Hand-over note after the visit to the teaching-kit maker

They sell lab equipment to schools and technical colleges from a catalogue and want a desktop servo robot arm with a gripper. Teachers need an arm that lifts real parts, that students can program, and that can be repaired in the classroom. They plan on 2,000 a year.

What it has to do:
- Lift 500 g at a stretch of at least 340 mm from the shoulder, anywhere in the full circle round the base, and keep the part level on the way.
- Grip square-sided parts 25 to 65 mm wide without tilting them.
- Swing a quarter turn with the load in 2 s or less.
- Set a part down within 3 mm of the taught spot.

Duty is pick and place. A lift at full stretch lasts a few seconds, then the arm rests drawn in. It works indoors, on a dry bench.

Limits:
- It stands on the bench without clamps, on no more than 350 × 350 mm, and must not tip with the full load at full stretch in any direction.
- Students carry it, so the whole unit stays under 3.5 kg.
- It runs from their existing 12 V, 5 A adapter and controller, both sold separately. The controller has one three-pin socket of 2.5 mm pitch carrying ground, 12 V and a half-duplex TTL data line at 1 Mbit/s.
- A teacher must be able to change any joint's drive with hand tools.

Money: apart from drives and electronics, everything in the kit should cost them no more than about €100.

About the maker: a small builder of metal and plastic teaching kits. They can't cut gears or wind motors, and assembly is a few people with hand drivers and a small arbor press.

## Design

**What the brief asks of the joints**

Turning all round, reaching out and up, and keeping the part level takes one vertical axis and three parallel pitch axes. The gripper needs a fifth drive. I set the stretch at 380 mm, so that at 340 mm the elbow is still bent and the arm can be steered.

Load cases, with 500 g at 380 mm:
- Shoulder: 0.5 × 9.81 × 0.38 = 1.9 N·m, plus about 0.5 kg of arm acting 0.21 m out, 1.0 N·m. Total 2.9 N·m.
- Elbow: 0.5 × 9.81 × 0.25 = 1.2 N·m, plus 0.5 for forearm and hand. Total 1.7 N·m.
- Wrist: 0.5 × 9.81 × 0.126 = 0.62 N·m, plus about 0.13. Total 0.75 N·m.
- Base: no weight to lift, only about 0.1 kg·m² to swing.

**1. One bought servo, used five times**

The maker can't cut gears, so motor, reducer, bearings, encoder and driver come as one unit. The controller's data line calls for a bus servo. Even at 340 mm the payload alone asks 1.7 N·m, which rules out a servo that stalls at 1.5. I choose a 12 V unit with 4.1 N·m at stall, metal gears and an encoder on its output. Its lasting rating is 0.82 N·m. The wrist stays within that; shoulder and elbow exceed it for the seconds of a lift, which the duty allows. One type for all five axes also means one spare for the teacher.

**2. Servos at the joints, their cases as the frame**

Elbow and wrist motors could sit in the base and drive through belts. That would take at most 0.082 × 9.81 × (0.13 + 0.25) = 0.3 N·m off the shoulder, a tenth, and add pulleys and tensioners to fit by hand. So each servo sits at its joint, and brackets bolt straight to its case and horn.

**3. Pitch joints held on both sides**

A bracket on the horn alone would carry about 10 N on one leg, 19 mm to the side of the load. Instead a U-shaped hinge bracket, 38 mm inside, straddles the servo. One leg is screwed to the horn, the other to an idler disc on a plastic sleeve in the case's back. The idler slides in 0.3 mm, so the bracket slips on before its screws draw the disc out.

The bracket is 2 mm 5052-H32 aluminium with two stiffening lips. Between each leg and the back is a 20 × 2 mm neck. If the idler's leg gave no help, 2.9 N·m would put 3.2 × 2,900 / (20 × 2²) = 116 MPa of shear in the neck at the horn, just over a shear yield of about 111. At the 3.4 N·m that the current limit allows it would be 136 MPa. So it counts on the other leg's help, an estimated 40 N sideways on the idler, and is the tightest spot in the arm. The neck must be made wider or thicker before release.

**4. An elbow that folds**

The elbow servo lies across the end of the upper arm, which puts its axis 128 mm up and 24 mm forward of the shoulder. The forearm can then hang down in front of the upper arm instead of striking it. Forearm and hand are 124 and 126 mm long, so the stretch is √(128² + 24²) + 124 + 126 = 380 mm.

**5. Links that carry the leads**

The links are hollow crosses in glass-filled nylon, 30 × 20 mm over the flanges, with windows that pass a plug. Milled aluminium would need long deep bores in each piece. At 2,000 a year a mould is the better use of the €100. Both links share one section and differ only in length, 80.5 and 55.5 mm.

**6. Jaws that slide**

Fingers 60 mm long that swing would turn about 19° between parts of 25 and 65 mm, and a square part would tilt. So both jaws slide on a rail across the hand, pulled by a double crank of 16 mm radius through two rods.

At mid-stroke, where the pull is weakest, 1.4 N·m gives 1.4 / 2 / 0.016 = 44 N in each rod, 41 N of it along the rail. The pads press 61 mm in front of the rail's middle, on blocks 19.5 mm long, so the blocks tip and rub. At a friction of 0.25 about half the pull is left, 20 N, or 12 N at the servo's lasting 0.82 N·m. Holding 500 g between rubber pads at a friction of 0.5 takes 5 N on each pad.

Rail play of 0.24 mm lets each pad give 0.24 / 19.5 × 61 = 0.8 mm. The empty jaws therefore close to 17 mm, well below the thinnest part.

**7. A plate heavy enough to stand free**

The plate is 300 × 300 × 10 mm aluminium, 2.43 kg. The arm's axis is 100 mm from its rear edge, which leaves about 190 mm clear in front as a work surface. At 36 mm there would be 250 mm, but a load held out behind would then tip with 2.5 N·m against 3.6, a factor of only 1.4, and students' programs may move fast there. That load is still the worst case:
- Tipping: 0.5 × 9.81 × 0.28 + 0.5 × 9.81 × 0.11 = 1.9 N·m.
- Holding: 2.43 × 9.81 × 0.15 = 3.6 N·m.

A 5 mm plate would hold only 1.8 N·m, which leaves nothing for a jerk.

**8. Current shared out within 5 A**

The limits are 0.4 A for the base, 1.9 shoulder, 1.2 elbow, 0.5 wrist and 0.8 gripper. With 0.2 A for the boards the sum is 5.0 A. In proportion to 4.1 N·m at 2.3 A, that gives the shoulder 3.4 N·m for its 2.9, the elbow 2.1 for 1.7 and the wrist 0.9 for 0.75. The base has 0.7 N·m, and a quarter turn in 2 s needs about 0.16.

The leads run servo to servo. Between base and turret a free loop in the 240 mm lead lets the arm turn half a turn each way. At the pitch joints the outgoing lead leaves through the hollow idler, on the axis, where it only twists.

**Making**
- Base plate: milled 6061-T6, counterbored below so that no screw head touches the bench.
- Side brackets: punched and bent from 1.5 mm sheet, with tapped collars. One short pattern serves turret and forearm.
- Hinge and wrist brackets: laser cut and formed from 2 mm sheet.
- Links, rail brackets, crank, rods, fingers and spacer rings: moulded in PA6-GF30, with draft on all but the flat rods and the rings.
- Rail blocks: moulded acetal, with the channel milled parallel afterwards.
- Idler sleeves and caps: moulded acetal.
- Idlers: turned aluminium. Pivot bushes: turned brass.
- Pads: die-cut adhesive-backed rubber.
- Bought: servos, leads, stop button, screws and nuts.

**Assembly and service**
1. Press spacer rings into the servo corners that take a bracket or the plate. Fit sleeve, idler and cap to the three pitch servos, with the outgoing lead threaded through.
2. Screw the base servo to the plate from below.
3. Screw a short side bracket to its horn and mount the shoulder servo in it.
4. For each link, fit the side bracket first, with the driver passing through the root flange. Then add the hinge bracket and the next servo.
5. Slip each hinge bracket over its joint and drive five M2 screws into each side. Then pass the lead through the link to the next servo.
6. Build the hand: rail brackets round the servo, crank, jaws with their rods, then the wrist bracket. Screw it to the wrist.

To change a drive, undo its bracket screws and unplug it; on a pitch servo, take off the cable cover and prise out the idler cap as well to free the leads. The gripper's servo also needs its crank unscrewed, and the base servo needs the shoulder servo lifted out of its bracket first, because that covers the horn's screws. A new servo also needs its address and current limit set through the controller. Nothing structural is glued.

**Check against the brief**
- 500 g at 340 mm or more: met on torque, 2.9 N·m of the 3.4 allowed. The hinge bracket's neck must be strengthened, then it and the servo's heating tested.
- Stretch: met, 380 mm.
- Full circle: met, ±180°.
- Part kept level: met by the wrist axis, for a forearm from 115° up to 103° down.
- Parts 25 to 65 mm: met in width, 20 to 75 mm. Each jaw can lean by 0.7° in its play, so whether parts stay square is to be tested, as is the grip of 20 N; longer blocks would cut the lean.
- Quarter turn in 2 s: met by calculation, 0.1 × 4 × 1.57 / 2² = 0.16 N·m of the base's 0.7.
- Within 3 mm: to be tested. At full stretch 0.25° of gear slack in the base is 1.7 mm, and one encoder step is 0.6 mm. If bending takes more than the 0.7 mm left, the motion program must approach from one side.
- Footprint: met, a 300 mm plate that only the controller's lead leaves.
- Mass: met, 3.13 kg, or about 3.3 with the stop button in its box.
- No tipping: met at rest by a factor of 1.9, 1.9 N·m against 3.6. Behind the plate the arm must move slowly. Students' programs may not, so the motion program must cap the speed there, and a fast stop is to be tested.
- Adapter and controller: voltage, plug and data line met, with no current to spare. The peak must be measured, and the gripper's limit cut if it passes 5 A.
- Drive change with hand tools, assembly with drivers and the arbor press: met.
- €100: not costed, which must be done, moulds included, before release. Shared brackets, one link section and moulded parts serve it.

Trade-offs still open:
- The base servo's own bearing takes the whole overturning moment, 2.9 N·m; to be tested. If the servo maker's limit is lower, the turret needs a bearing of its own.
- A full-stretch lift draws about 4 A through plugs rated for a lasting 3 A, so it may last only seconds. A student's program can pause there, so the motion program itself must draw the arm in, slowly, once the servos together have reported over 3 A for 5 seconds. The plugs' maker must confirm such peaks, or the servos need a second supply lead.
- There are no brakes, so the arm sinks when power goes. The controller's switch alone is no emergency stop, so the kit includes a latching stop button (not in the model yet) in a small box that plugs into the adapter's lead and can break 5 A at 12 V DC. It stands within the student's reach but outside the arm's; on the plate, a hand would have to go under the arm to press it. Its plug and socket must fit the adapter's, a size the maker still has to give. How hard the loaded arm sinks onto a hand is to be tested; if it can hurt, the shoulder needs a balance spring.
- Joint limits are in software. The motion program must also work out each move before it starts, and refuse one in which the arm would meet itself or the plate.

design.py (build123d, millimetres) builds the pieces and their assembly, and ends with product, the parts list, where each made piece names the folder of its shop programs. Its other words: bodies: what moves as one, the first standing still; joins: how the copies of a body hold; joints: a tree, each at 0 in the pose drawn; loops: pins that close a linkage; cables: drawn only; order: each copy with the way it comes from, and how far; show: about six seconds of the product at work; carries: the load of its use; yearly: how many are made in a year; spec: the ratings, loads, sizes and flows of such a product; drives: what moves each axis; tools: tool points with their payload. Part 1 of 2:

FILE: design.py
"""Desktop servo arm: four joints and a parallel gripper, driven by five bus servos, on an aluminium plate."""
import math

from build123d import *


# Pose and ranges. At zero the upper arm is upright and forearm and hand are level; positive pitch is forward and down.
POSE = {"base": -20, "shoulder": -35, "elbow": 0, "wrist": 61}
LIMITS = {"base": (-180, 180), "shoulder": (-117, 90), "elbow": (-90, 88), "wrist": (-103, 115)}
OPENING, OPENING_MIN, OPENING_MAX = 39, 20, 75
OPENING_SHUT = OPENING_MIN - 3  # the empty jaws close this far, so that play and spring are taken up on the narrowest part
UPPER_ARM, ELBOW_OFFSET, FOREARM, GRIP_POINT = 128, 24, 124, 126
STALL_TORQUE, RATED_TORQUE, GRIP_TORQUE, SPEED = 4.1, 0.82, 1.4, 276

# Screw holes, mould draft and lead-in chamfers
M2, M25, M3 = 2, 2.5, 3
M2_PITCH, M25_PITCH = 0.4, 0.45
M2_CLEAR, M25_CLEAR, M3_CLEAR = 2.2, 2.7, 3.2
M25_NUT_H, M25_NUT_POCKET, M3_NUT_H, M3_NUT_POCKET = 2, 5.1, 2.4, 5.42  # the M3 nuts, 5.5 across, are pressed in
FLAT_HEAD_D, FLAT_SCREW_L = 4.7, 14
LOCK_WASHER_D, LOCK_WASHER_T, HORN_SCREW_L, TURRET_SCREW_L = 4.4, 0.5, 4, 3
PIP_D, PIP_H = M2_CLEAR - 0.05, 1.3  # moulded dowels
DRAFT, LEAD_IN = 0.6, 0.3
SLOPE = math.tan(math.radians(DRAFT))

# Servo, with the mounting faces of the X-430 series: z is the output axis, and the case is centred on z = 0
SERVO_W, SERVO_L, SERVO_H, SERVO_NOSE, SERVO_CHAMFER = 28.5, 46.5, 34, 11.25, 2
SERVO_TAIL, FACE = SERVO_L - SERVO_NOSE, SERVO_H / 2
CORNER_X, CORNER_NOSE, CORNER_TAIL = 11, 8, -32
NOSE_CORNERS = [(s * CORNER_X, CORNER_NOSE) for s in (-1, 1)]
TAIL_CORNERS = [(s * CORNER_X, CORNER_TAIL) for s in (-1, 1)]
CORNERS = NOSE_CORNERS + TAIL_CORNERS
SEAT_D, SEAT_DEPTH = 4.6, 3
SIDE_YS, SIDE_Z, END_X, FACE_HOLE_Y, TAP_DEPTH = (-4, -28), 6, 8, -8, 3
BACK_SEAM, FRONT_SEAM, SEAM = 9, 13, 0.2
NOTCH_Y, NOTCH_L, NOTCH_X = -14.5, 13, 5.5
COVER_T, COVER_END, OUTLET_Y, OUTLET_W, OUTLET_L = 1, -27.5, -22, 8, 7
LAMP_W, LAMP_H, LAMP_DEPTH = 7.5, 2.8, 0.4
HORN_D, HORN_T, HORN_FACE, HORN_CIRCLE, BOSS_D, BOSS_H = 20.5, 2.8, 19, 16, 8, 2
RECESS_D, RECESS_FLOOR, SHAFT_D, SHAFT_END, HORN_TAP, HORN_EDGE = 21.2, 15.1, 6, 9, 2, 0.5
HORN_HOLES = [(HORN_CIRCLE / 2 * math.cos(a * math.pi / 4), HORN_CIRCLE / 2 * math.sin(a * math.pi / 4)) for a in range(8)]
LEG_HOLES, CRANK_HOLES, LINK_PIPS = HORN_HOLES[:5], HORN_HOLES[1::2], HORN_HOLES[1::4]

# Bus plug, JST EH with three pins, and its wires
PLUG_W, PLUG_L, PLUG_H, PLUG_KEY, PIN_PITCH, PLUG_X, PLUG_TOP = 3.8, 9.5, 6.5, 0.6, 2.5, 10, 10.5
PLUG_GRIP, WIRE_D, WIRE_BEND = 0.06, 1.3, 4.5

# Idler set, measured outward from the middle of the servo. Pushed home, the idler lets the hinge bracket slip on with 0.3 to spare; its screws then draw it out to the leg.
IDLER_BORE, RUNNING_PLAY, SEAT_PLAY, IDLER_FLOAT, SLEEVE_BORE, SLEEVE_FLANGE_D, SLEEVE_FOOT = 11.5, 0.2, 0.1, 0.3, 9.6, 13.4, 13.9
IDLER_BACK, IDLER_RECESS_D, IDLER_RECESS = HORN_FACE - HORN_T, 12.8, 1.3
SLEEVE_SHOULDER = IDLER_BACK - IDLER_FLOAT
CAP_HEAD_D, CAP_HEAD_T, CAP_D, CAP_BORE, CAP_SEAT = 12.5, 0.8, SLEEVE_BORE - RUNNING_PLAY, 7.7, HORN_FACE - IDLER_RECESS + RUNNING_PLAY
LEDGE, BARB_D, BARB_L, CAP_ARM_W, CAP_SLIT, CAP_SLIT_TOP, CAP_SLOT = 13.1, 10.4, 1.3, 3.2, 1, CAP_SEAT - 0.1, 1.5
SPACER_D, SPACER_RIB_D, SPACER_GRIP = 4.4, 1, 0.09

# Base plate
PLATE, PLATE_T, PLATE_CORNER, PLATE_REAR, PLATE_EDGE = 300, 10, 5, 100, 0.4
PLATE_SEAT_D, PLATE_SEAT = 5, 3

# Side brackets: z = 0 is the outside of the back. They are formed 0.2 wider than the servo, and the screws draw the legs in.
SIDE_T, SIDE_R, SIDE_HOLE_Z, SIDE_H, SIDE_CORNER_R = 1.5, 1.5, 8.5, 12, 1.5
SIDE_INSIDE = FACE + RUNNING_PLAY / 2
PILOT_D, COUNTERSINK_D = BOSS_D + 0.2, FLAT_HEAD_D
COLLAR_D, COLLAR_H = M25 + SIDE_T, 1.1
SERVO_RISE = SIDE_HOLE_Z - CORNER_TAIL

# Hinge and wrist brackets: x is the joint's axis, z runs along the link
HINGE_T, HINGE_R, HINGE_BACK, LEG_W, FORK_D = 2, 2, 28, 22, BOSS_D + 0.4
LIP_START, LIP_STRAIGHT = 10, 2
LIP_L, LIP_ANGLE, RELIEF_R = 30, 68, 1  # a round relief parts each lip from the legs, and the lips flare to clear the servo at the end of the range
WRIST_TOP, WRIST_FLANGE, WRIST_BLEND = 35, 21, 9
LEG_WINDOW_W, LEG_WINDOW, WRIST_HOLE_Y, WRIST_HOLE_Z, WRIST_HOLE_D = 5.4, (12, 21), 8, 22, 2

# Links: a hollow cross with a flange and two cable windows at each end
LONG_LINK = UPPER_ARM - HINGE_BACK - SIDE_HOLE_Z - CORNER_X
SHORT_LINK = FOREARM - HINGE_BACK - SERVO_RISE
LINK_W, LINK_D, LINK_FLANGE, LINK_CORNER = 30, 20, 3, 1.5
LINK_CROSS = [(4.3, LINK_D / 2), (5.8, 3.4), (LINK_W / 2, 3.4)]
LINK_HOLLOW, LINK_HOLLOW_R = [(3, 8.5), (4.4, 2.55), (13.2, 2.55)], 1.2
LINK_WINDOW_W, LINK_WINDOW_L, LINK_SEAM_X, LINK_SEAM_W = 5.2, 11.5, 12.7, 0.6
DRIVER_HOLE = 3.2  # a straight driver with a 3 mm shank reaches the tip screws through the root flange
LINK_HOLES = [(sx * 12, sy * 6) for sx in (-1, 1) for sy in (-1, 1)]

# Rail brackets, in the hand's frame: x to the left, y up, z forward from the wrist axis
HAND_SERVO = HINGE_BACK + FACE
HAND_FACE = HAND_SERVO + FACE
SHELL_T, SHELL_REAR, SHELL_CHAMFER, EAR_T, EAR_R, KEEL_T, KEEL_REAR = 2, 35.5, 1.5, 1.2, 3.3, 1.6, 40
RAIL_END, RAIL_HALF, RAIL_BEAM, RAIL_BACK, RAIL_FRONT = 63, 17.5, 3.5, 60, 66
RAIL_WEB, RAIL_BAND, RAIL_BAND_DEPTH, RAIL_CORNER = (61, 64), 7, 0.6, 2
RAIL_RIB_T, RAIL_NOTCH_W, RAIL_NOTCH_FLOOR = 2, 2.5, 62.5
RAIL_MID = (RAIL_BACK + RAIL_FRONT) / 2
GUSSET_YS, GUSSET_T, GUSSET_END = (-12.8, 0, 12.8), 1.8, 57
SHELL_SIDE_HOLES = [(-y, HAND_SERVO + s * SIDE_Z) for s in (-1, 1) for y in SIDE_YS]
SHELL_SCREWS, SHELL_SEAT, SHELL_SEAT_D = SHELL_SIDE_HOLES[:2], SERVO_W / 2 + 1.5, 5

# Crank, rods and bushes. A bush's spigot is pressed through the moulding, so that screw, bush and nut are tightened metal on metal.
BUSH_D, BUSH_L, BUSH_FLANGE_D, BUSH_FLANGE_T, BUSH_BORE, SPIGOT_D, SPIGOT_L, SPIGOT_GRIP = 5.5, 3.3, 7.5, 1, 3.1, 4.6, 2.8, 0.05
CRANK_R, CRANK_HUB_T, CRANK_BAR_Z, CRANK_EYE_D, CRANK_BAR_W, CRANK_CORE_L, CRANK_CORE_W = 16, 2.5, 2, 10, 7, 21, 3.4
NUT_FLOOR, NUT_SLOT_H, BOSS_RELIEF, EYE_RELIEF = 0.8, M3_NUT_H + 0.1, 0.2, 0.7
CRANK_FOOT, CRANK_H = HAND_SERVO + HORN_FACE, CRANK_BAR_Z + NUT_FLOOR + NUT_SLOT_H + SPIGOT_L
ROD_L, ROD_T, ROD_W, ROD_EYE_D, ROD_BORE, ROD_BOW, ROD_BLEND = 42, 3, 7.5, 11.5, BUSH_D + RUNNING_PLAY, 3, 3
ROD_FLOOR = CRANK_FOOT + CRANK_H

# Jaws: x from the gripping face outward, y and z as in the hand
JAW_IN, JAW_OUT, JAW_HALF, JAW_CORNER, JAW_FACE = 0.2 - OPENING_SHUT / 2, 27.5, 28.5, 7.5, 80
PIVOT_X, JAW_SCREWS = 19, [(x, s * y) for x, y in ((14.5, 24), (10.5, 11.5)) for s in (-1, 1)]
BLOCK_IN, BLOCK_HALF, BLOCK_WAIST, BLOCK_FLANGE, BLOCK_WALL, HOOK_LIP, HOOK_CHAMFER = 8, 20.6, 19.3, 2, 2, 14.5, 1.5
HOOK_T, RAIL_PLAY, EDGE_PLAY, LAND_STOCK = 3, 0.12, 0.15, 0.3  # the play is that on each side of the rail
BLOCK_WINDOW_HALF, ROOF_T, ROOF_APEX, ROOF_WEB = 17.3, 1.4, 64.6, 1.6
PIVOT_BOSS_D, PIVOT_ACCESS, SCREW_ACCESS, CRANK_ROOM, SWEEP_R, JAW_PIP = 9.5, 8, 5.4, 11, CRANK_R + 3.2, (23, 15)
PIVOT_SEAT = ROD_FLOOR + BUSH_L
FINGER_BASE, FINGER_TIP, FINGER_ROOT_HALF, FINGER_TIP_HALF, FINGER_TIP_R, FINGER_WALL = 3, 144.5, 18, 12.2, 3, 1.6
FINGER_ROOT = JAW_FACE + FINGER_BASE
FINGER_RIM, FINGER_BACK, FINGER_KNEE, FINGER_PARTING, FINGER_WEB = 0.5, 8.3, 103, 3.1, (3, 4.6)
SPINE_Y, SPINE_T, SPINE_LINE = 7.7, 1.4, [(25.5, FINGER_ROOT), (11.4, 119.5), (FINGER_BACK, 131.5)]
RIB_ZS, RIB_T, RIB_SCOOP, RING_D, RING_BORE = (95.5, 107.5, 119.5, 131.5), 1.2, 3, 5.6, 3.2
SLOT_X, SLOT_Y, SLOT_W, SLOT_L = 4.5, 22.9, 3, 8.6
FINGER_NUT_SEAT, NUT_RIB_END = JAW_FACE + 1.5, 13
PAD_T, PAD_W, PAD_L, PAD_Z, PAD_R = 1.5, 13.6, 37, 123.8, 1


def mirrored(quarter):
    """The whole outline of a section that is symmetric both ways, from its first quarter."""
    half = quarter + [(x, -y) for x, y in reversed(quarter)]
    return [(-x, y) for x, y in half] + half[::-1]


def outline(plane, points):
    with BuildSketch(plane) as sketch:
        twice_area = sum(a[0] * b[1] - a[1] * b[0] for a, b in zip(points, points[1:] + points[:1]))
        Polygon(*(points if twice_area > 0 else points[::-1]), align=None)
    return sketch.sketch


def symmetric(plane, half):
    return outline(plane, half + [(-u, v) for u, v in reversed(half)])


def panel(plane, u0, u1, v0, v1):
    return outline(plane, [(u0, v0), (u1, v0), (u1, v1), (u0, v1)])


def corners_at(sketch, test):
    return [v for v in sketch.vertices() if test(v.X, v.Y)]


# Servo and what fits on it

def servo_outline(plane, grow=0.0, cut=SERVO_CHAMFER):
    with BuildSketch(plane) as sketch:
        with Locations((0, SERVO_NOSE - SERVO_L / 2)):
            Rectangle(SERVO_W + 2 * grow, SERVO_L + 2 * grow)
        chamfer(sketch.vertices(), cut)
    return sketch.sketch


def servo_taps():
    """The case's M2.5 holes, each as its mouth, the way in and its depth."""
    taps = [((x, y, FACE - SEAT_DEPTH), (0, 0, -1), SERVO_H - 2 * SEAT_DEPTH) for x, y in CORNERS]
    for s in (-1, 1):
        taps += [((s * SERVO_W / 2, y, z), (-s, 0, 0), TAP_DEPTH) for y in SIDE_YS for z in (-SIDE_Z, SIDE_Z)]
        taps += [((s * END_X, SERVO_NOSE, SIDE_Z), (0, -1, 0), TAP_DEPTH), ((s * END_X, -SERVO_TAIL, -SIDE_Z), (0, 1, 0), TAP_DEPTH)]
        taps += [((s * (CORNER_X + 0.5), FACE_HOLE_Y, FACE), (0, 0, -1), TAP_DEPTH)]
    return taps


def plug_outline(plane, grip=0.0):
    with BuildSketch(plane) as sketch:
        Rectangle(PLUG_W + grip, PLUG_L + grip)
        with Locations((PLUG_W / 2, -PIN_PITCH), (PLUG_W / 2, PIN_PITCH)):
            Rectangle(2 * PLUG_KEY, 1)
    return sketch.sketch


def socket(side):
    return Pos(side * PLUG_X, NOTCH_Y, -PLUG_TOP) * Rot(0, 0, 90 - 90 * side)


def make_servo_case():
    with BuildPart() as case:
        extrude(servo_outline(Plane.XY), FACE, both=True)
        chamfer(case.edges().filter_by(Axis.Z, reverse=True), LEAD_IN)
        # Seams between the plastic back, the middle and the front of the case
        for seam in (Plane.XY.offset(-BACK_SEAM), Plane.XY.offset(FRONT_SEAM)):
            extrude(servo_outline(seam, 1), SEAM, mode=Mode.SUBTRACT)
            extrude(servo_outline(seam, -SEAM), SEAM)
        for face in (Plane.XY.offset(FACE), Plane.YX.offset(FACE)):
            with Locations(face):
                Hole(RECESS_D / 2, FACE - RECESS_FLOOR)
        with Locations(*[(x, y, s * FACE) for x, y in CORNERS for s in (-1, 1)]):
            Cylinder(SEAT_D / 2, 2 * SEAT_DEPTH, mode=Mode.SUBTRACT)
        for mouth, way, depth in servo_taps():
            with Locations(Plane(mouth, z_dir=way)):
                Cylinder(M25 / 2, depth, align=(Align.CENTER, Align.CENTER, Align.MIN), mode=Mode.SUBTRACT)
        with Locations((0, 0, FACE)):
            Hole(SHAFT_D / 2 + 0.03, FACE - SHAFT_END)
        with Locations((0, SERVO_NOSE, -FACE)):
            Box(LAMP_W, 2 * LAMP_DEPTH, 2 * LAMP_H, mode=Mode.SUBTRACT)
        # A keyed bus socket in a notch on each side of the back
        for s in (-1, 1):
            notch = panel(Plane.XY.offset(-FACE), s * NOTCH_X, s * SERVO_W, NOTCH_Y - NOTCH_L / 2, NOTCH_Y + NOTCH_L / 2)
            extrude(notch, FACE - BACK_SEAM, mode=Mode.SUBTRACT)
            extrude(plug_outline(Plane(socket(s))), PLUG_H, mode=Mode.SUBTRACT)
        # The seam of the cable cover between the notches
        with BuildSketch(Plane.XY.offset(-FACE)):
            add(panel(Plane.XY, -NOTCH_X - SEAM, NOTCH_X + SEAM, COVER_END - SEAM, NOTCH_Y))
            add(panel(Plane.XY, -NOTCH_X, NOTCH_X, COVER_END, NOTCH_Y), mode=Mode.SUBTRACT)
        extrude(amount=SEAM, mode=Mode.SUBTRACT)
        # The cover's tab is broken out, and lets a lead leave where no hinge bracket sweeps
        extrude(panel(Plane.XY.offset(-BACK_SEAM), -NOTCH_X, NOTCH_X, COVER_END + COVER_T, NOTCH_Y), BACK_SEAM + COVER_T - FACE, mode=Mode.SUBTRACT)
        with BuildSketch(Plane.XY.offset(-FACE)):
            with Locations((0, OUTLET_Y)):
                RectangleRounded(OUTLET_W, OUTLET_L, 1)
        extrude(amount=COVER_T, mode=Mode.SUBTRACT)
        extrude(panel(Plane.XY.offset(-BACK_SEAM), -PLUG_X, PLUG_X, NOTCH_Y - NOTCH_L / 2, -RECESS_D / 2), BACK_SEAM + COVER_T - FACE, mode=Mode.SUBTRACT)
        with BuildSketch(Plane.XY.offset(-BACK_SEAM)):
            with Locations((0, NOTCH_Y / 2)):
                Rectangle(2 * PLUG_X, -NOTCH_Y)
            Circle(SLEEVE_FLANGE_D / 2, mode=Mode.SUBTRACT)
        extrude(amount=BACK_SEAM + 0.5 - RECESS_FLOOR, mode=Mode.SUBTRACT)
        with BuildSketch(Plane.XZ):
            Polygon((0, -RECESS_FLOOR), (IDLER_BORE / 2, -RECESS_FLOOR), (IDLER_BORE / 2, -SLEEVE_FOOT), (SLEEVE_BORE / 2, -SLEEVE_FOOT), (SLEEVE_BORE / 2, -LEDGE),
                    (SLEEVE_FLANGE_D / 2 + 0.3, -LEDGE), (SLEEVE_FLANGE_D / 2 + 0.3, -BACK_SEAM), (0, -BACK_SEAM), align=None)
        revolve(axis=Axis.Z, mode=Mode.SUBTRACT)
    return case.part


def make_servo_horn():
    with BuildPart() as horn:
        with BuildSketch(Plane.XZ):
            Polygon((0, SHAFT_END), (SHAFT_D / 2, SHAFT_END), (SHAFT_D / 2, IDLER_BACK), (HORN_D / 2, IDLER_BACK), (HORN_D / 2, HORN_FACE - HORN_EDGE),
                    (HORN_D / 2 - HORN_EDGE, HORN_FACE), (BOSS_D / 2, HORN_FACE), (BOSS_D / 2, HORN_FACE + BOSS_H - 0.3), (BOSS_D / 2 - 0.3, HORN_FACE + BOSS_H), (2.8, HORN_FACE + BOSS_H), (2.8, HORN_FACE + 0.5),
                    (2.4, HORN_FACE + 0.5), (2.4, HORN_FACE + BOSS_H - 0.3), (0, HORN_FACE + BOSS_H - 0.3), align=None)
        revolve(axis=Axis.Z)
        with Locations(*[(x, y, HORN_FACE) for x, y in HORN_HOLES]):
            Hole(M2 / 2, HORN_TAP)
        # The socket of the centre screw
        with BuildSketch(Plane.XY.offset(HORN_FACE + 0.3)):
            RegularPolygon(1, 6, major_radius=False)
        extrude(amount=BOSS_H, mode=Mode.SUBTRACT)
    return horn.part


def make_plug():
    with BuildPart() as plug:
        extrude(plug_outline(Plane.XY, PLUG_GRIP), PLUG_H)
        chamfer(plug.edges().group_by(Axis.Z)[-1], 0.3)
        with GridLocations(1, PIN_PITCH, 1, 3):
            Box(2, 1.8, 3, mode=Mode.SUBTRACT)
    return plug.part


def make_idler():
    with BuildPart() as idler:
        with BuildSketch(Plane.XY.offset(IDLER_BACK)):
            Circle(HORN_D / 2)
            Circle(IDLER_BORE / 2, mode=Mode.SUBTRACT)
        extrude(amount=HORN_T)
        rims = idler.edges().filter_by(GeomType.CIRCLE)
        chamfer(rims.group_by(Axis.Z)[0] + [rims.group_by(Axis.Z)[-1].sort_by(SortBy.RADIUS)[-1]], LEAD_IN)
        with Locations((0, 0, HORN_FACE)):
            Hole(IDLER_RECESS_D / 2, IDLER_RECESS)
        with Locations(*[(x, y, HORN_FACE) for x, y in HORN_HOLES]):
            Hole(M2 / 2)
    return idler.part


def make_idler_sleeve():
    with BuildPart() as sleeve:
        with BuildSketch(Plane.XY.offset(SLEEVE_FOOT)):
            Circle((IDLER_BORE - SEAT_PLAY) / 2)
        extrude(amount=RECESS_FLOOR - SLEEVE_FOOT)
        with BuildSketch(Plane.XY.offset(RECESS_FLOOR)):
            Circle(SLEEVE_FLANGE_D / 2)
        extrude(amount=SLEEVE_SHOULDER - RECESS_FLOOR)
        with BuildSketch(Plane.XY.offset(SLEEVE_SHOULDER)):
            Circle((IDLER_BORE - RUNNING_PLAY) / 2)
        extrude(amount=CAP_SEAT - SLEEVE_SHOULDER)
        rims = sleeve.edges().filter_by(GeomType.CIRCLE).group_by(Axis.Z)
        chamfer(rims[0] + rims[-1], LEAD_IN)
        with Locations((0, 0, CAP_SEAT)):
            Hole(SLEEVE_BORE / 2)
    return sleeve.part


def cap_slot():
    """The plug passes the sleeve but not the cap, so the cap slips sideways over the wires"""
    return Pos(0, CAP_HEAD_D / 2, 0) * Box(CAP_SLOT, CAP_HEAD_D, 4 * CAP_SEAT, mode=Mode.PRIVATE)


def make_idler_cap():
    crest, end = LEDGE - (BARB_D - SLEEVE_BORE) / 2, LEDGE - BARB_L
    with BuildPart() as cap:
        with BuildSketch(Plane.XZ):
            Polygon((CAP_BORE / 2, end), (CAP_D / 2, end), (CAP_D / 2, CAP_SEAT), (CAP_HEAD_D / 2, CAP_SEAT), (CAP_HEAD_D / 2, CAP_SEAT + CAP_HEAD_T),
                    (CAP_BORE / 2 + 0.4, CAP_SEAT + CAP_HEAD_T), (CAP_BORE / 2, CAP_SEAT + CAP_HEAD_T - 0.4), align=None)
        revolve(axis=Axis.Z)
        # Two barbed arms catch behind the ledge in the servo's back; their 45 degree shoulders let go when the cap is prised out
        with BuildPart():
            with BuildSketch(Plane.XZ):
                Polygon((CAP_BORE / 2, end), (CAP_D / 2, end), (BARB_D / 2, crest), (SLEEVE_BORE / 2, LEDGE), (CAP_D / 2, LEDGE), (CAP_BORE / 2, LEDGE), align=None)
            revolve(axis=Axis.Z)
            Box(BARB_D, CAP_ARM_W, 2 * LEDGE, mode=Mode.INTERSECT)
        with GridLocations(1, CAP_ARM_W + CAP_SLIT, 1, 2):
            Box(CAP_HEAD_D, CAP_SLIT, 2 * CAP_SLIT_TOP, mode=Mode.SUBTRACT)
        add(cap_slot(), mode=Mode.SUBTRACT)
    return cap.part


def make_spacer():
    with BuildPart() as spacer:
        with BuildSketch(Plane.XY.offset(-SEAT_DEPTH)):
            Circle(SPACER_D / 2)
            # Crush ribs keep the ring in the servo's corner seat until its screw comes
            with PolarLocations((SEAT_D + SPACER_GRIP - SPACER_RIB_D) / 2, 6, start_angle=30):
                Circle(SPACER_RIB_D / 2)
        extrude(amount=SEAT_DEPTH)
        rim, land = SPACER_D / 2 - LEAD_IN, 2 * LEAD_IN
        with BuildSketch(Plane.XZ):
            Polygon((M25_CLEAR / 2, -SEAT_DEPTH), (rim, -SEAT_DEPTH), (rim + land, land - SEAT_DEPTH), (rim + land, -land), (rim, 0), (M25_CLEAR / 2, 0), align=None)
        revolve(axis=Axis.Z, mode=Mode.INTERSECT)
    return spacer.part


# Base plate and brackets

def plate_corners():
    """The plate's outline, clockwise from the rear edge."""
    half = PLATE / 2
    return [(x, y + PLATE_REAR - half) for x, y in reversed(mirrored([(half - PLATE_CORNER, half), (half, half - PLATE_CORNER)]))]


def make_base_plate():
    with BuildPart() as plate:
        extrude(outline(Plane.XY, plate_corners()), PLATE_T)
        chamfer(plate.edges().filter_by(Axis.Z, reverse=True), PLATE_EDGE)
        with Locations(*[Pos(x, -y) * Rot(180, 0, 0) for x, y in CORNERS]):
            CounterBoreHole(M25_CLEAR / 2, PLATE_SEAT_D / 2, PLATE_SEAT)
    return plate.part


def channel(plane, inside, back, end, thickness, radius):
    """The section of a bent U: the outside of its back lies at back, and its legs run to end."""
    way = math.copysign(thickness, end - back)
    with BuildSketch(plane) as sketch:
        add(outline(Plane.XY, [(-inside - thickness, end), (-inside - thickness, back), (inside + thickness, back), (inside + thickness, end),
                               (inside, end), (inside, back + way), (-inside, back + way), (-inside, end)]))
        fillet(corners_at(sketch, lambda x, y: abs(y - back - way) < 0.01), radius)
        fillet(corners_at(sketch, lambda x, y: abs(y - back) < 0.01), radius + thickness)
    return sketch.sketch


def side_leg(plane, length):
    with BuildSketch(plane) as leg:
        Rectangle(length, SIDE_H, align=(Align.CENTER, Align.MIN))
        fillet(leg.vertices().group_by(Axis.Y)[-1], SIDE_CORNER_R)
        # Along the servo's side, a scallop clears horn and idler
        if length == SERVO_L:
            with Locations((-ELBOW_OFFSET / 2, SIDE_HOLE_Z + CORNER_X)):
                Circle(RECESS_D / 2, mode=Mode.SUBTRACT)
    return leg.sketch


def side_back_holes(centres):
    with BuildSketch() as holes:
        with Locations(*[(0, y) for y in centres]):
            Circle(PILOT_D / 2)
            with Locations(*HORN_HOLES):
                Circle(M2_CLEAR / 2)
    return holes.sketch


# Each side bracket: its length, the pitch of the servo's screws, and the centres of its hole patterns
SHORT_SIDE = (SERVO_W, 2 * CORNER_X, (0,))
LONG_SIDE = (SERVO_L, CORNER_NOSE - CORNER_TAIL, (-ELBOW_OFFSET / 2, ELBOW_OFFSET / 2))


def side_screws(pitch):
    return [Plane((s * (SIDE_INSIDE + SIDE_T), y, SIDE_HOLE_Z), z_dir=(s, 0, 0)).location for s in (-1, 1) for y in (-pitch / 2, pitch / 2)]


def side_bracket(length, pitch, centres):
    with BuildPart() as bracket:
        extrude(channel(Plane.XZ, SIDE_INSIDE, 0, SIDE_H, SIDE_T, SIDE_R), length / 2, both=True)
        # The punch's roll-over lies inside the legs, and is their lead-in
        chamfer(bracket.edges().filter_by(Axis.Y).group_by(Axis.Z)[-1].sort_by(Axis.X)[1:3], LEAD_IN)
        extrude(side_leg(Plane.YZ, length), SERVO_H, both=True, mode=Mode.INTERSECT)
        extrude(side_back_holes(centres), SIDE_T, mode=Mode.SUBTRACT)
        # Drawn collars give the link's screws one diameter of thread
        with Locations(*[(x, y + centre, SIDE_T + COLLAR_H) for centre in centres for x, y in LINK_HOLES]):
            Cylinder(COLLAR_D / 2, COLLAR_H, align=(Align.CENTER, Align.CENTER, Align.MAX))
            Hole(M25 / 2, SIDE_T + COLLAR_H)
        with Locations(*side_screws(pitch)):
            CounterSinkHole(M25_CLEAR / 2, COUNTERSINK_D / 2, SIDE_T, 90)
    return bracket.part


def make_short_side_bracket():
    return side_bracket(*SHORT_SIDE)


def make_long_side_bracket():
    return side_bracket(*LONG_SIDE)


def hinge_leg(plane):
    """A leg whose fork slides over the horn's boss."""
    with BuildSketch(plane) as leg:
        Rectangle(LEG_W, HINGE_BACK, align=(Align.CENTER, Align.MIN))
        with GridLocations((LEG_W + FORK_D) / 2, 1, 2, 1):
            Circle((LEG_W - FORK_D) / 4)
        Circle(FORK_D / 2, mode=Mode.SUBTRACT)
    return leg.sketch


def leg_window(plane):
    with BuildSketch(plane) as window:
        with Locations((0, sum(LEG_WINDOW) / 2)):
            RectangleRounded(LEG_WINDOW_W, LEG_WINDOW[1] - LEG_WINDOW[0], 1)
    return window.sketch


def lip_reliefs():
    with BuildSketch() as reliefs:
        with GridLocations(LIP_L + 2 * RELIEF_R, 2 * LIP_START + LEG_W, 2, 2):
            SlotOverall(LEG_W, 2 * RELIEF_R, rotation=90)
    return reliefs.sketch


def make_hinge_bracket():
    lip_end = LIP_L / 2 + RELIEF_R
    with BuildPart() as bracket:
        extrude(channel(Plane.XZ, HORN_FACE, HINGE_BACK, -LEG_W, HINGE_T, HINGE_R), LEG_W / 2, both=True)
        extrude(hinge_leg(Plane.YZ), SERVO_H, both=True, mode=Mode.INTERSECT)
        with Locations(Plane.YZ), Locations(*LEG_HOLES):
            Hole(M2_CLEAR / 2)
        # The idler's leg has a window; the horn's leg, which takes the torque, is plain
        extrude(leg_window(Plane.YZ), -SERVO_H, mode=Mode.SUBTRACT)
        # A stiffening lip is folded down from each long edge of the back
        for s in (-1, 1):
            extrude(panel(Plane.XY, -lip_end, lip_end, s * LIP_START, s * LEG_W), HINGE_BACK, mode=Mode.SUBTRACT)
        with BuildSketch(Plane.YZ):
            with BuildLine():
                fold = CenterArc((LIP_START, HINGE_BACK - HINGE_T - HINGE_R), HINGE_R + HINGE_T / 2, 90, -LIP_ANGLE)
                PolarLine(fold @ 1, LIP_STRAIGHT, -LIP_ANGLE)
            trace(line_width=HINGE_T)
            mirror(about=Plane.YZ)
        extrude(amount=lip_end, both=True)
        extrude(lip_reliefs(), HINGE_BACK, mode=Mode.SUBTRACT)
        with Locations((0, 0, HINGE_BACK)):
            Hole(PILOT_D / 2, HINGE_T)
            with Locations(*LINK_HOLES):
                Hole(M25_CLEAR / 2, HINGE_T)
            with Locations(*LINK_PIPS):
                Hole(M2_CLEAR / 2, HINGE_T)
    return bracket.part


def wrist_leg(plane):
    with BuildSketch(plane) as leg:
        add(hinge_leg(Plane.XY))
        add(panel(Plane.XY, 0, WRIST_TOP, WRIST_FLANGE, HINGE_BACK))
        fillet(corners_at(leg, lambda y, z: abs(y - LEG_W / 2) + abs(z - WRIST_FLANGE) < 0.01), WRIST_BLEND)
        fillet(corners_at(leg, lambda y, z: abs(y - WRIST_TOP) + abs(z - WRIST_FLANGE) < 0.01), SIDE_CORNER_R)
        add(leg_window(Plane.XY), mode=Mode.SUBTRACT)
    return leg.sketch


def make_wrist_bracket():
    with BuildPart() as bracket:
        extrude(channel(Plane.XZ, HORN_FACE, HINGE_BACK, -LEG_W, HINGE_T, HINGE_R), WRIST_TOP, both=True)
        extrude(wrist_leg(Plane.YZ), SERVO_H, both=True, mode=Mode.INTERSECT)
        with Locations(Plane.YZ), Locations(*LEG_HOLES):
            Hole(M2_CLEAR / 2)
        with Locations(*[Pos(0, s * WRIST_HOLE_Y, WRIST_HOLE_Z) * Rot(0, 90, 0) for s in (-1, 1)]):
            Hole(WRIST_HOLE_D / 2)
        with Locations(*[(x, -y, HINGE_BACK) for x, y in CORNERS]):
            Hole(M25_CLEAR / 2, HINGE_T)
    return bracket.part


# Links

def pip(plane):
    """A moulded dowel with its lead-in."""
    with BuildPart() as dowel:
        with BuildSketch(plane):
            Circle(PIP_D / 2)
        extrude(amount=PIP_H)
        chamfer(dowel.edges().filter_by(GeomType.CIRCLE).sort_by(Axis(plane.origin, plane.z_dir))[-1], LEAD_IN)
    return dowel.part


def link_core(length, screw_hole):
    """The room inside one half of a link: the cable's way, the two windows, which pass a bus plug, and the screw holes."""
    with BuildPart() as core:
        extrude(outline(Plane.XY, mirrored(LINK_HOLLOW)), length / 2, taper=DRAFT)
        fillet(core.edges().group_by(Axis.Z)[1], LINK_HOLLOW_R)
        extrude(panel(Plane.XY, -LINK_W / 2 - 2, LINK_W / 2 + 2, -LINK_WINDOW_W / 2, LINK_WINDOW_W / 2), LINK_WINDOW_L, taper=DRAFT)
        with BuildSketch():
            with Locations(*LINK_HOLES):
                Circle(screw_hole / 2)
        extrude(amount=LINK_FLANGE + 0.5)
    return core.part


def link_cores(length):
    """The root's core and the tip's."""
    with BuildPart() as tip:
        add(link_core(length, M25_CLEAR))
        mirror(about=Plane.XY.offset(length / 2), mode=Mode.REPLACE)
    return [link_core(length, DRIVER_HOLE), tip.part]


def link(length):
    with BuildPart() as beam:
        with BuildSketch() as cross:
            add(outline(Plane.XY, mirrored(LINK_CROSS)))
            fillet(corners_at(cross, lambda x, y: abs(y) < LINK_D / 4), 2)
            fillet(corners_at(cross, lambda x, y: abs(y) > LINK_D / 2 - 0.01), 1)
        extrude(amount=length / 2)
        # A seam runs along each wing, between the windows
        with BuildSketch(Plane.XY.offset(LINK_WINDOW_L)):
            with GridLocations(2 * LINK_SEAM_X, 2 * LINK_CROSS[-1][1], 2, 2):
                Ellipse(LINK_SEAM_W / 2, SEAM)
        extrude(amount=length / 2, mode=Mode.SUBTRACT)
        with BuildPart():
            extrude(panel(Plane.XZ, -LINK_W / 2, LINK_W / 2, -1, LINK_FLANGE + LINK_HOLES[-1][1] * SLOPE), LINK_D / 2, both=True, taper=DRAFT)
            extrude(outline(Plane.XY, mirrored([(LINK_W / 2 - LINK_CORNER, LINK_D / 2), (LINK_W / 2, LINK_D / 2 - LINK_CORNER)])), 2 * LINK_FLANGE, mode=Mode.INTERSECT)
        # Two pips at each end locate and clock the brackets
        add([pip(Plane((x, y, 0), z_dir=(0, 0, -1))) for x, y in LINK_PIPS])
        mirror(about=Plane.XY.offset(length / 2))
        add(link_cores(length), mode=Mode.SUBTRACT)
    return beam.part


def make_long_link():
    return link(LONG_LINK)


def make_short_link():
    return link(SHORT_LINK)


# Gripper

def shell_pocket(reach=1):
    """The servo's room in a rail bracket. The side lies flat on the servo; roof and floor open by their draft toward the other bracket."""
    side, cut, gap = SERVO_W / 2, SERVO_CHAMFER - 0.3, RUNNING_PLAY / 2
    top, bottom, flare = SERVO_TAIL + gap, -SERVO_NOSE - gap, (side + reach) * SLOPE
    section = [(-reach, top + flare), (side - cut, top), (side, top - cut), (side, bottom + cut), (side - cut, bottom), (-reach, bottom - flare)]
    with BuildPart() as pocket:
        extrude(outline(Plane.XY.offset(SHELL_REAR), section), HAND_FACE - SHELL_REAR)
    return pocket.part


def make_left_rail_bracket():
    side, top, bottom, front = SERVO_W / 2 + SHELL_T, SERVO_TAIL + SHELL_T, -SERVO_NOSE - SHELL_T, HAND_FACE + EAR_T
    parting = Plane.XY.offset(RAIL_MID)
    with BuildPart() as bracket:
        # Half a shell round the servo, with two ribs and a lip underneath
        with BuildSketch(parting) as shell:
            add(outline(Plane.XY, [(0, top), (side - SHELL_CHAMFER, top), (side, top - SHELL_CHAMFER), (side, -RAIL_HALF), (side - SHELL_T, -RAIL_HALF),
                                   (side - SHELL_T, bottom), (KEEL_T, bottom), (KEEL_T, -RAIL_HALF), (0, -RAIL_HALF)]))
        extrude(shell.sketch, SHELL_REAR - RAIL_MID, taper=DRAFT)
        extrude(shell.sketch, front - RAIL_MID)
        extrude(panel(Plane.XY.offset(HAND_FACE), KEEL_T / 2, side - SHELL_T / 2, -RAIL_HALF + 0.1, bottom + 0.5), EAR_T)
        extrude(outline(Plane.YZ, [(bottom + 0.3, SHELL_REAR), (-RAIL_HALF, KEEL_REAR), (-RAIL_HALF, SHELL_REAR)]), side, mode=Mode.SUBTRACT)
        add(shell_pocket(), mode=Mode.SUBTRACT)
        # The front is open but for an ear over each corner screw
        with BuildSketch(Plane.XY.offset(HAND_FACE)):
            add(panel(Plane.XY, -1, SERVO_W / 2, -SERVO_NOSE, SERVO_TAIL))
            for y, way in ((-CORNER_NOSE, -1), (-CORNER_TAIL, 1)):
                with Locations((CORNER_X - EAR_R + SERVO_W / 2, y + way * (SERVO_W / 2 - EAR_R))):
                    RectangleRounded(SERVO_W, SERVO_W, EAR_R, mode=Mode.SUBTRACT)
                with Locations((CORNER_X, y)):
                    Circle(M25_CLEAR / 2)
            Circle(RECESS_D / 2)
        extrude(amount=EAR_T, mode=Mode.SUBTRACT)
        # The rail: two edge beams and a web
        with BuildPart():
            inner = RAIL_HALF - RAIL_BEAM
            half = [(inner, RAIL_WEB[0]), (inner, RAIL_BACK), (RAIL_HALF, RAIL_BACK), (RAIL_HALF, RAIL_FRONT), (inner, RAIL_FRONT), (inner, RAIL_WEB[1]),
                    (RAIL_BAND, RAIL_WEB[1]), (RAIL_BAND, RAIL_WEB[1] - RAIL_BAND_DEPTH)]
            extrude(symmetric(Plane.YZ.offset(side - 1), half), RAIL_END - side + 1)
            # A rib closes the web's outer end, with a notch beside each beam
            extrude(panel(Plane.XY.offset(RAIL_BACK), RAIL_END - RAIL_RIB_T, RAIL_END, -inner, inner), RAIL_WEB[0] - RAIL_BACK)
            for s in (-1, 1):
                extrude(panel(Plane.XY.offset(RAIL_BACK), GUSSET_END, RAIL_END, s * (inner - RAIL_NOTCH_W), s * inner), RAIL_NOTCH_FLOOR - RAIL_BACK, mode=Mode.SUBTRACT)
            ends = [(RAIL_END - 2 * LEAD_IN, RAIL_BACK), (RAIL_END, RAIL_BACK + 2 * LEAD_IN), (RAIL_END, RAIL_FRONT - 2 * LEAD_IN), (RAIL_END - 2 * LEAD_IN, RAIL_FRONT)]
            extrude(symmetric(Plane.XZ, ends), RAIL_HALF, both=True, mode=Mode.INTERSECT)
            with BuildSketch(Plane.XY.offset(RAIL_BACK)):
                RectangleRounded(2 * RAIL_END, 2 * RAIL_HALF, RAIL_CORNER)
            extrude(amount=RAIL_FRONT - RAIL_BACK, mode=Mode.INTERSECT)
            # The beams' inner corners are cut back to the web, clear of the circle that the crank's eyes sweep
            with BuildSketch(Plane.XY.offset(RAIL_FRONT)):
                Circle(CRANK_R + CRANK_EYE_D / 2 + EYE_RELIEF)
            extrude(amount=RAIL_WEB[1] - RAIL_FRONT, mode=Mode.SUBTRACT)
        # Three gussets brace it against the shell
        with BuildPart():
            for y in GUSSET_YS:
                extrude(panel(Plane.XY.offset(RAIL_WEB[0]), side - 1.5, RAIL_END, y - GUSSET_T / 2, y + GUSSET_T / 2), SHELL_REAR - RAIL_WEB[0], taper=DRAFT)
            extrude(outline(Plane.XZ, [(side - 1, SHELL_REAR + 0.5), (GUSSET_END, RAIL_WEB[0]), (side - 1, RAIL_WEB[0])]), RAIL_HALF, both=True, mode=Mode.INTERSECT)
        with Locations(*[Pos(side, y, z) * Rot(0, 90, 0) for y, z in SHELL_SIDE_HOLES]):
            Hole(M25_CLEAR / 2, SHELL_T + 0.5)
        with Locations(*[Pos(side, y, z) * Rot(0, 90, 0) for y, z in SHELL_SCREWS]):
            Hole(SHELL_SEAT_D / 2, side - SHELL_SEAT)
        with Locations(Pos(END_X, top, HAND_SERVO - SIDE_Z) * Rot(-90, 0, 0)):
            Hole(M25_CLEAR / 2, SHELL_T + 0.5)
    return bracket.part


def make_right_rail_bracket():
    with BuildPart() as bracket:
        add(make_left_rail_bracket())
        mirror(about=Plane.YZ, mode=Mode.REPLACE)
    return bracket.part


def crank_nut_slots():
    """The nuts are pressed in from the side, over a floor that keeps them there when the screws come"""
    with BuildPart() as slots:
        with BuildSketch(Plane.XY.offset(CRANK_BAR_Z + NUT_FLOOR)):
            with GridLocations(2 * CRANK_R, 1, 2, 1):
                RegularPolygon(M3_NUT_POCKET / 2, 6, major_radius=False, rotation=90)
                Rectangle(M3_NUT_POCKET, CRANK_EYE_D, align=(Align.CENTER, Align.MIN))
        extrude(amount=NUT_SLOT_H)
    return slots.part


def make_crank():
    with BuildPart() as crank:
        with BuildSketch():
            Circle(HORN_D / 2)
        extrude(amount=CRANK_HUB_T)
        with BuildSketch(Plane.XY.offset(CRANK_BAR_Z)):
            Rectangle(2 * CRANK_R, CRANK_BAR_W)
        extrude(amount=CRANK_H - CRANK_BAR_Z, taper=DRAFT)
        with BuildSketch(Plane.XY.offset(CRANK_BAR_Z)):
            with GridLocations(2 * CRANK_R, 1, 2, 1):
                Circle(CRANK_EYE_D / 2)
        extrude(amount=CRANK_H - CRANK_BAR_Z, taper=DRAFT)
        with BuildSketch(Plane.XY.offset(CRANK_H)):
            SlotOverall(CRANK_CORE_L, CRANK_CORE_W)
        extrude(amount=2 * CRANK_BAR_Z - CRANK_H, taper=DRAFT, mode=Mode.SUBTRACT)
        # The horn's boss passes under the bar
        Cylinder(PILOT_D / 2, 2 * (CRANK_HUB_T + BOSS_RELIEF), mode=Mode.SUBTRACT)
        with Locations(*[(x, y, CRANK_HUB_T) for x, y in CRANK_HOLES]):
            Hole(M2_CLEAR / 2)
        add(crank_nut_slots(), mode=Mode.SUBTRACT)
        with Locations((-CRANK_R, 0, CRANK_H), (CRANK_R, 0, CRANK_H)):
            CounterBoreHole(M3_CLEAR / 2, (SPIGOT_D - SPIGOT_GRIP) / 2, SPIGOT_L)
    return crank.part


def make_rod():
    with BuildPart() as rod:
        with BuildSketch() as plan:
            with BuildLine(mode=Mode.PRIVATE) as bow:
                ThreePointArc((0, 0), (ROD_L / 2, -ROD_BOW), (ROD_L, 0))
            SlotArc(bow.edge(), ROD_W)
            with Locations((0, 0), (ROD_L, 0)):
                Circle(ROD_EYE_D / 2)
            fillet(corners_at(plan, lambda x, y: 0 < x < ROD_L and abs(y) > 1), ROD_BLEND)
        extrude(amount=ROD_T)
        with Locations((0, 0, ROD_T), (ROD_L, 0, ROD_T)):
            Hole(ROD_BORE / 2)
        chamfer(rod.edges().filter_by(GeomType.CIRCLE).filter_by(lambda edge: abs(edge.radius - ROD_BORE / 2) < 0.01), LEAD_IN)
    return rod.part


def make_bush():
    with BuildPart() as bush:
        with BuildSketch(Plane.XZ):
            Polygon((BUSH_BORE / 2, -SPIGOT_L), ((SPIGOT_D - LEAD_IN) / 2, -SPIGOT_L), (SPIGOT_D / 2, LEAD_IN - SPIGOT_L), (SPIGOT_D / 2, 0), (BUSH_D / 2, 0), (BUSH_D / 2, BUSH_L),
                    (BUSH_FLANGE_D / 2, BUSH_L), (BUSH_FLANGE_D / 2, BUSH_L + BUSH_FLANGE_T), (BUSH_BORE / 2, BUSH_L + BUSH_FLANGE_T), align=None)
        revolve(axis=Axis.Z)
    return bush.part


def jaw_outline(plane):
    half = [(JAW_IN, JAW_HALF + 1), (JAW_OUT - JAW_CORNER - 1, JAW_HALF + 1), (JAW_OUT, JAW_HALF - JAW_CORNER)]
    return outline(plane, half + [(x, -y) for x, y in reversed(half)])


def block_passage(x):
    """The rail's channel as moulded, with stock on its lands, and the rod's window, from their waist at the pivot to x."""
    grow = abs(x - PIVOT_X) * SLOPE
    rail, lip = RAIL_HALF + EDGE_PLAY - LAND_STOCK + grow, HOOK_LIP + grow
    back, front = RAIL_BACK - RAIL_PLAY + LAND_STOCK - grow, RAIL_FRONT + RAIL_PLAY - LAND_STOCK + grow
    half = [(lip, RAIL_BACK - 2 * HOOK_T), (lip, back), (rail, back), (rail, front), (lip, front), (lip, front + 2 * LAND_STOCK)]
    with BuildPart() as passage:
        extrude(symmetric(Plane.YZ.offset(x), half), PIVOT_X - x, taper=DRAFT)
        low, high = RAIL_FRONT + BLOCK_WALL - grow, JAW_FACE - BLOCK_FLANGE + grow
        with BuildSketch(Plane.YZ.offset(x)):
            with Locations((0, (low + high) / 2)):
                RectangleRounded(2 * (BLOCK_WINDOW_HALF + grow), high - low, 1.5)
        extrude(amount=PIVOT_X - x, taper=DRAFT)
        # At the inner end the rear wall is cut back for the crank's eyes, and notched for the finger screws and their driver
        if x < PIVOT_X:
            edge = JAW_SCREWS[-1][1] + SCREW_ACCESS / 2
            with BuildSketch(Plane.XY.offset(RAIL_FRONT - 1)):
                add(outline(Plane.XY, [(CRANK_ROOM, -edge), (x, -edge - grow), (x, edge + grow), (CRANK_ROOM, edge)]))
                with Locations(*JAW_SCREWS[2:]):
                    Circle(SCREW_ACCESS / 2)
            extrude(amount=BLOCK_WALL + 2)
    return passage.part


def block_front_holes():
    """Screw holes, the seats of the pivot's bush and nut, and the scallop that the crank pins sweep."""
    with BuildPart() as holes:
        with BuildSketch(Plane.XY.offset(JAW_FACE)):
            with Locations(*JAW_SCREWS):
                Circle(M25_CLEAR / 2)
            with Locations((-OPENING_SHUT / 2, 0)):
                Circle(SWEEP_R)
        extrude(amount=-BLOCK_FLANGE - 0.5)
        with BuildSketch(Plane.XY.offset(PIVOT_SEAT + SPIGOT_L)):
            with Locations((PIVOT_X, 0)):
                RegularPolygon(M3_NUT_POCKET / 2, 6, major_radius=False)
        extrude(amount=2 * M3_NUT_H)
        with Locations((PIVOT_X, 0, PIVOT_SEAT)):
            Cylinder((SPIGOT_D - SPIGOT_GRIP) / 2, SPIGOT_L, align=(Align.CENTER, Align.CENTER, Align.MIN))
    return holes.part


def rail_block_moulding():
    parting, flange, step, rear = Plane.YZ.offset(BLOCK_IN), JAW_FACE - BLOCK_FLANGE, RAIL_FRONT + BLOCK_WALL, RAIL_BACK - RAIL_PLAY - HOOK_T
    with BuildPart() as block:
        # Flange, and a triangular roof over each outer screw
        half = [(JAW_HALF, JAW_FACE + 1), (JAW_HALF, ROOF_APEX - 1), (JAW_HALF - ROOF_T, ROOF_APEX - 1), (JAW_HALF - ROOF_T, flange)]
        extrude(symmetric(parting, half), JAW_OUT - BLOCK_IN, both=True, taper=DRAFT)
        extrude(jaw_outline(Plane.XY), JAW_FACE, mode=Mode.INTERSECT)
        roof = [(JAW_IN, JAW_FACE), (JAW_IN, flange), (BLOCK_IN - ROOF_WEB, ROOF_APEX), (BLOCK_IN, ROOF_APEX), (JAW_OUT - JAW_CORNER, flange), (JAW_OUT, flange), (JAW_OUT, JAW_FACE)]
        extrude(outline(Plane.XZ, roof), JAW_HALF, both=True, mode=Mode.INTERSECT)
        for s in (-1, 1):
            web = [(s * (JAW_HALF - 0.5), ROOF_APEX + 0.5), (s * (JAW_HALF - 0.5), flange + 1), (s * (BLOCK_WAIST - 1), flange + 1), (s * (BLOCK_WAIST - 1), step)]
            extrude(outline(parting, web), ROOF_WEB / 2, both=True, taper=DRAFT)
        # The box that hooks over the rail
        half = [(BLOCK_HALF - HOOK_CHAMFER, rear), (BLOCK_HALF, rear + HOOK_CHAMFER), (BLOCK_HALF, step - 0.5), (BLOCK_WAIST, step + 0.5), (BLOCK_HALF, flange + 1)]
        extrude(symmetric(parting, half), JAW_OUT - BLOCK_IN, taper=DRAFT)
        add([block_passage(JAW_IN - 1), block_passage(JAW_OUT + 1)], mode=Mode.SUBTRACT)
        # The pivot's boss runs on as the finger's pilot, and a pip clocks the finger
        with BuildPart() as boss:
            with BuildSketch(Plane.XY.offset(PIVOT_SEAT)):
                with Locations((PIVOT_X, 0)):
                    Circle(PIVOT_BOSS_D / 2)
            extrude(amount=JAW_FACE + PIP_H - PIVOT_SEAT)
            chamfer(boss.edges().sort_by(Axis.Z)[-1], LEAD_IN)
        add(pip(Plane((*JAW_PIP, JAW_FACE))))
        add(block_front_holes(), mode=Mode.SUBTRACT)
    return block.part


def make_rail_block():
    with BuildPart() as block:
        add(rail_block_moulding())
        # The channel is milled parallel from end to end, and a hole in the rear wall lets the bush and its screw through
        extrude(panel(Plane.YZ, -RAIL_HALF - EDGE_PLAY, RAIL_HALF + EDGE_PLAY, RAIL_BACK - RAIL_PLAY, RAIL_FRONT + RAIL_PLAY), JAW_OUT, mode=Mode.SUBTRACT)
        with Locations((PIVOT_X, 0, RAIL_FRONT + BLOCK_WALL / 2)):
            Cylinder(PIVOT_ACCESS / 2, 2 * BLOCK_WALL, mode=Mode.SUBTRACT)
    return block.part


def finger_plan(plane, inset):
    with BuildSketch(plane) as plan:
        root, tip = FINGER_ROOT_HALF - inset, FINGER_TIP_HALF - inset
        Polygon((-root, FINGER_ROOT - 1), (root, FINGER_ROOT - 1), (tip, FINGER_TIP - inset), (-tip, FINGER_TIP - inset), align=None)
        fillet(plan.vertices().group_by(Axis.Y)[-1], FINGER_TIP_R - inset)
    return plan.sketch


def finger_side(back):
    """The finger from above: the gripping side flares at the root, and back gives the outer side."""
    return outline(Plane.XZ, [(JAW_IN, JAW_FACE), (JAW_IN, FINGER_ROOT), (FINGER_RIM, FINGER_KNEE), (FINGER_RIM, FINGER_TIP), (FINGER_BACK, FINGER_TIP), *back[::-1], (back[0][0], JAW_FACE)])


def spine_height(z):
    for (x0, z0), (x1, z1) in zip(SPINE_LINE, SPINE_LINE[1:]):
        if z <= z1:
            return x0 + (x1 - x0) * (z - z0) / (z1 - z0)
    return FINGER_BACK


def finger_base_holes():
    with BuildPart() as holes:
        with BuildSketch(Plane.XY.offset(JAW_FACE)):
            with Locations(*JAW_SCREWS):
                Circle(M25_CLEAR / 2)
            with Locations((PIVOT_X, 0)):
                Circle((PIVOT_BOSS_D + SEAT_PLAY) / 2)
            with Locations((SLOT_X, -SLOT_Y), (SLOT_X, SLOT_Y)):
                SlotOverall(SLOT_L, SLOT_W, rotation=90)
        extrude(amount=FINGER_BASE + 0.3)
        with Locations((*JAW_PIP, JAW_FACE)):
            Cylinder(M2_CLEAR / 2, PIP_H + LEAD_IN, align=(Align.CENTER, Align.CENTER, Align.MIN))
    return holes.part

def finger_nut_pockets():
    """The two outer nuts are sunk in the base."""
    with BuildPart() as pockets:
        with BuildSketch(Plane.XY.offset(FINGER_NUT_SEAT)):
            with Locations(*JAW_SCREWS[:2]):
                RegularPolygon(M25_NUT_POCKET / 2, 6, major_radius=False)
        extrude(amount=M25_NUT_H)
    return pockets.part


def make_finger():
    parting, reach, seat = Plane.YZ.offset(FINGER_PARTING), JAW_OUT - FINGER_PARTING, PAD_Z - PAD_L / 2 - 1
    with BuildPart() as finger:
        extrude(panel(parting, -JAW_HALF, JAW_HALF, JAW_FACE - 1, FINGER_ROOT), reach, both=True, taper=DRAFT)
        extrude(jaw_outline(Plane.XY.offset(JAW_FACE)), FINGER_BASE, mode=Mode.INTERSECT)
        # The tapered rim
        with BuildPart():
            extrude(finger_plan(parting, 0) - finger_plan(parting, FINGER_WALL), FINGER_PARTING - JAW_IN, both=True, taper=DRAFT)
            extrude(finger_side([(FINGER_BACK, FINGER_ROOT)]), JAW_HALF, both=True, mode=Mode.INTERSECT)
        # Two spines run from root to tip
        with BuildPart():
            for y in (-SPINE_Y, SPINE_Y):
                extrude(panel(parting, y - SPINE_T / 2, y + SPINE_T / 2, FINGER_ROOT - 1, FINGER_TIP - 0.5), reach, both=True, taper=DRAFT)
            extrude(finger_side(SPINE_LINE), JAW_HALF, both=True, mode=Mode.INTERSECT)
        # The web steps forward between the spines to carry the pad
        extrude(finger_plan(Plane.YZ.offset(FINGER_WEB[0]), FINGER_WALL / 2), FINGER_WEB[1] - FINGER_WEB[0])
        extrude(panel(Plane.YZ.offset(PAD_T), -SPINE_Y, SPINE_Y, seat, FINGER_TIP - 1), FINGER_WEB[0] - PAD_T)
        floor = FINGER_PARTING + 0.1
        extrude(panel(Plane.YZ.offset(floor), SPINE_T / 2 - SPINE_Y, SPINE_Y - SPINE_T / 2, seat + FINGER_WALL, FINGER_TIP - FINGER_WALL), FINGER_WEB[1] - floor, mode=Mode.SUBTRACT)
        # On the gripping side, a rib with a V notch ties the spines at their knee
        with BuildPart():
            extrude(panel(parting, -SPINE_Y, SPINE_Y, FINGER_KNEE - RIB_T, FINGER_KNEE), FINGER_RIM - FINGER_PARTING, taper=DRAFT)
            extrude(symmetric(Plane.YX.offset(-FINGER_KNEE), [(0.5, FINGER_WEB[0] - 0.5), (SPINE_Y - SPINE_T, FINGER_RIM)]), RIB_T, mode=Mode.SUBTRACT)
        # Cross ribs; the two tall ones are scooped between the spines
        for z in RIB_ZS:
            edge = FINGER_ROOT_HALF + (FINGER_TIP_HALF - FINGER_ROOT_HALF) * (z - FINGER_ROOT) / (FINGER_TIP - FINGER_ROOT) - 1
            crest = spine_height(z) - 0.4
            with BuildPart():
                extrude(panel(parting, -edge, edge, z - RIB_T / 2, z + RIB_T / 2), crest - FINGER_PARTING, taper=DRAFT)
                with BuildSketch(Plane.XY.offset(z)):
                    add(outline(Plane.XY, [(0, -edge), (FINGER_BACK - 0.5, -edge), (crest, -SPINE_Y), (crest, SPINE_Y), (FINGER_BACK - 0.5, edge), (0, edge)]))
                    if z in RIB_ZS[:2]:
                        with Locations((crest + RIB_SCOOP, 0)):
                            Circle(2 * RIB_SCOOP, mode=Mode.SUBTRACT)
                extrude(amount=RIB_T, both=True, mode=Mode.INTERSECT)
        # A ring near the tip, on a short middle rib
        extrude(panel(parting, -RIB_T / 2, RIB_T / 2, RIB_ZS[2], FINGER_TIP - 0.5), FINGER_BACK - 1 - FINGER_PARTING, taper=DRAFT)
        with BuildSketch(parting):
            with Locations((0, RIB_ZS[3])):
                Circle(RING_D / 2)
        extrude(amount=FINGER_BACK - FINGER_PARTING, taper=DRAFT)
        with BuildSketch(Plane.YZ.offset(FINGER_BACK)):
            with Locations((0, RIB_ZS[3])):
                Circle(RING_BORE / 2)
        extrude(amount=floor - FINGER_BACK, taper=DRAFT, mode=Mode.SUBTRACT)
        # A low rib on each side of the two inner nuts keeps them from turning
        with BuildSketch(parting):
            with Locations(*[(y, FINGER_ROOT) for _, y in JAW_SCREWS[2:]]), GridLocations(M25_NUT_POCKET + RIB_T, 1, 2, 1):
                Rectangle(RIB_T, 2 * M25_NUT_H)
        extrude(amount=NUT_RIB_END - FINGER_PARTING, taper=DRAFT)
        add([finger_base_holes(), finger_nut_pockets()], mode=Mode.SUBTRACT)
    return finger.part


def make_pad():
    with BuildPart() as pad:
        with BuildSketch():
            RectangleRounded(PAD_W, PAD_L, PAD_R)
        extrude(amount=PAD_T)
    return pad.part


# Standard parts

def socket_screw(d, length):
    """ISO 4762."""
    head, key = {M2: (3.8, 1.5), M25: (4.5, 2), M3: (5.5, 2.5)}[d]
    with BuildPart() as screw:
        with BuildSketch(Plane.XZ):
            Polygon((0, -length), (0.38 * d, -length), (d / 2, 0.12 * d - length), (d / 2, 0), (head / 2, 0), (head / 2, 0.9 * d), (head / 2 - 0.1 * d, d), (0, d), align=None)
        revolve(axis=Axis.Z)
        with BuildSketch(Plane.XY.offset(d)):
            RegularPolygon(key / 2, 6, major_radius=False)
        extrude(amount=-0.55 * d, mode=Mode.SUBTRACT)
    return screw.part


def make_hinge_screw():
    """ISO 4762 M2 with a captive spring washer, drawn pressed flat."""
    with BuildPart() as screw:
        with Locations((0, 0, LOCK_WASHER_T)):
            add(socket_screw(M2, HORN_SCREW_L))
        Cylinder(LOCK_WASHER_D / 2, LOCK_WASHER_T, align=(Align.CENTER, Align.CENTER, Align.MIN))
    return screw.part


def make_flat_screw():
    """The servo range's own M2.5 countersunk screw, with a small head and a cross recess."""
    with BuildPart() as screw:
        with BuildSketch(Plane.XZ):
            Polygon((0, -FLAT_SCREW_L), (1, -FLAT_SCREW_L), (M25 / 2, 0.25 - FLAT_SCREW_L), (M25 / 2, (M25 - FLAT_HEAD_D) / 2), (FLAT_HEAD_D / 2, 0), (0, 0), align=None)
        revolve(axis=Axis.Z)
        for plane in (Plane.XZ, Plane.YZ):
            extrude(outline(plane, [(-1.3, 0), (-0.4, -1.2), (0.4, -1.2), (1.3, 0)]), 0.25, both=True, mode=Mode.SUBTRACT)
    return screw.part


def hex_nut(d):
    """ISO 4032."""
    flats, height = {M25: (5, M25_NUT_H), M3: (5.5, M3_NUT_H)}[d]
    with BuildPart() as nut:
        with BuildSketch():
            RegularPolygon(flats / 2, 6, major_radius=False)
        extrude(amount=height)
        with BuildSketch(Plane.XZ):
            Polygon((d / 2, 0), (flats / 2, 0), (flats / 2 + 0.5, 0.3), (flats / 2 + 0.5, height - 0.3), (flats / 2, height), (d / 2, height), align=None)
        revolve(axis=Axis.Z, mode=Mode.INTERSECT)
    return nut.part


# The frames of the links: x is the pitch axis, z runs along the link

def crank_angle(opening):
    reach = opening / 2 + PIVOT_X
    return math.degrees(math.acos((CRANK_R ** 2 + reach ** 2 - ROD_L ** 2) / (2 * CRANK_R * reach)))


FLIP, HALF_TURN = Rot(0, 180, 0), Rot(0, 0, 180)
HORN_LEFT = Plane((0, 0, 0), x_dir=(0, 1, 0), z_dir=(1, 0, 0)).location
WORLD, FRONT, BACK = Location(), Location(), FLIP
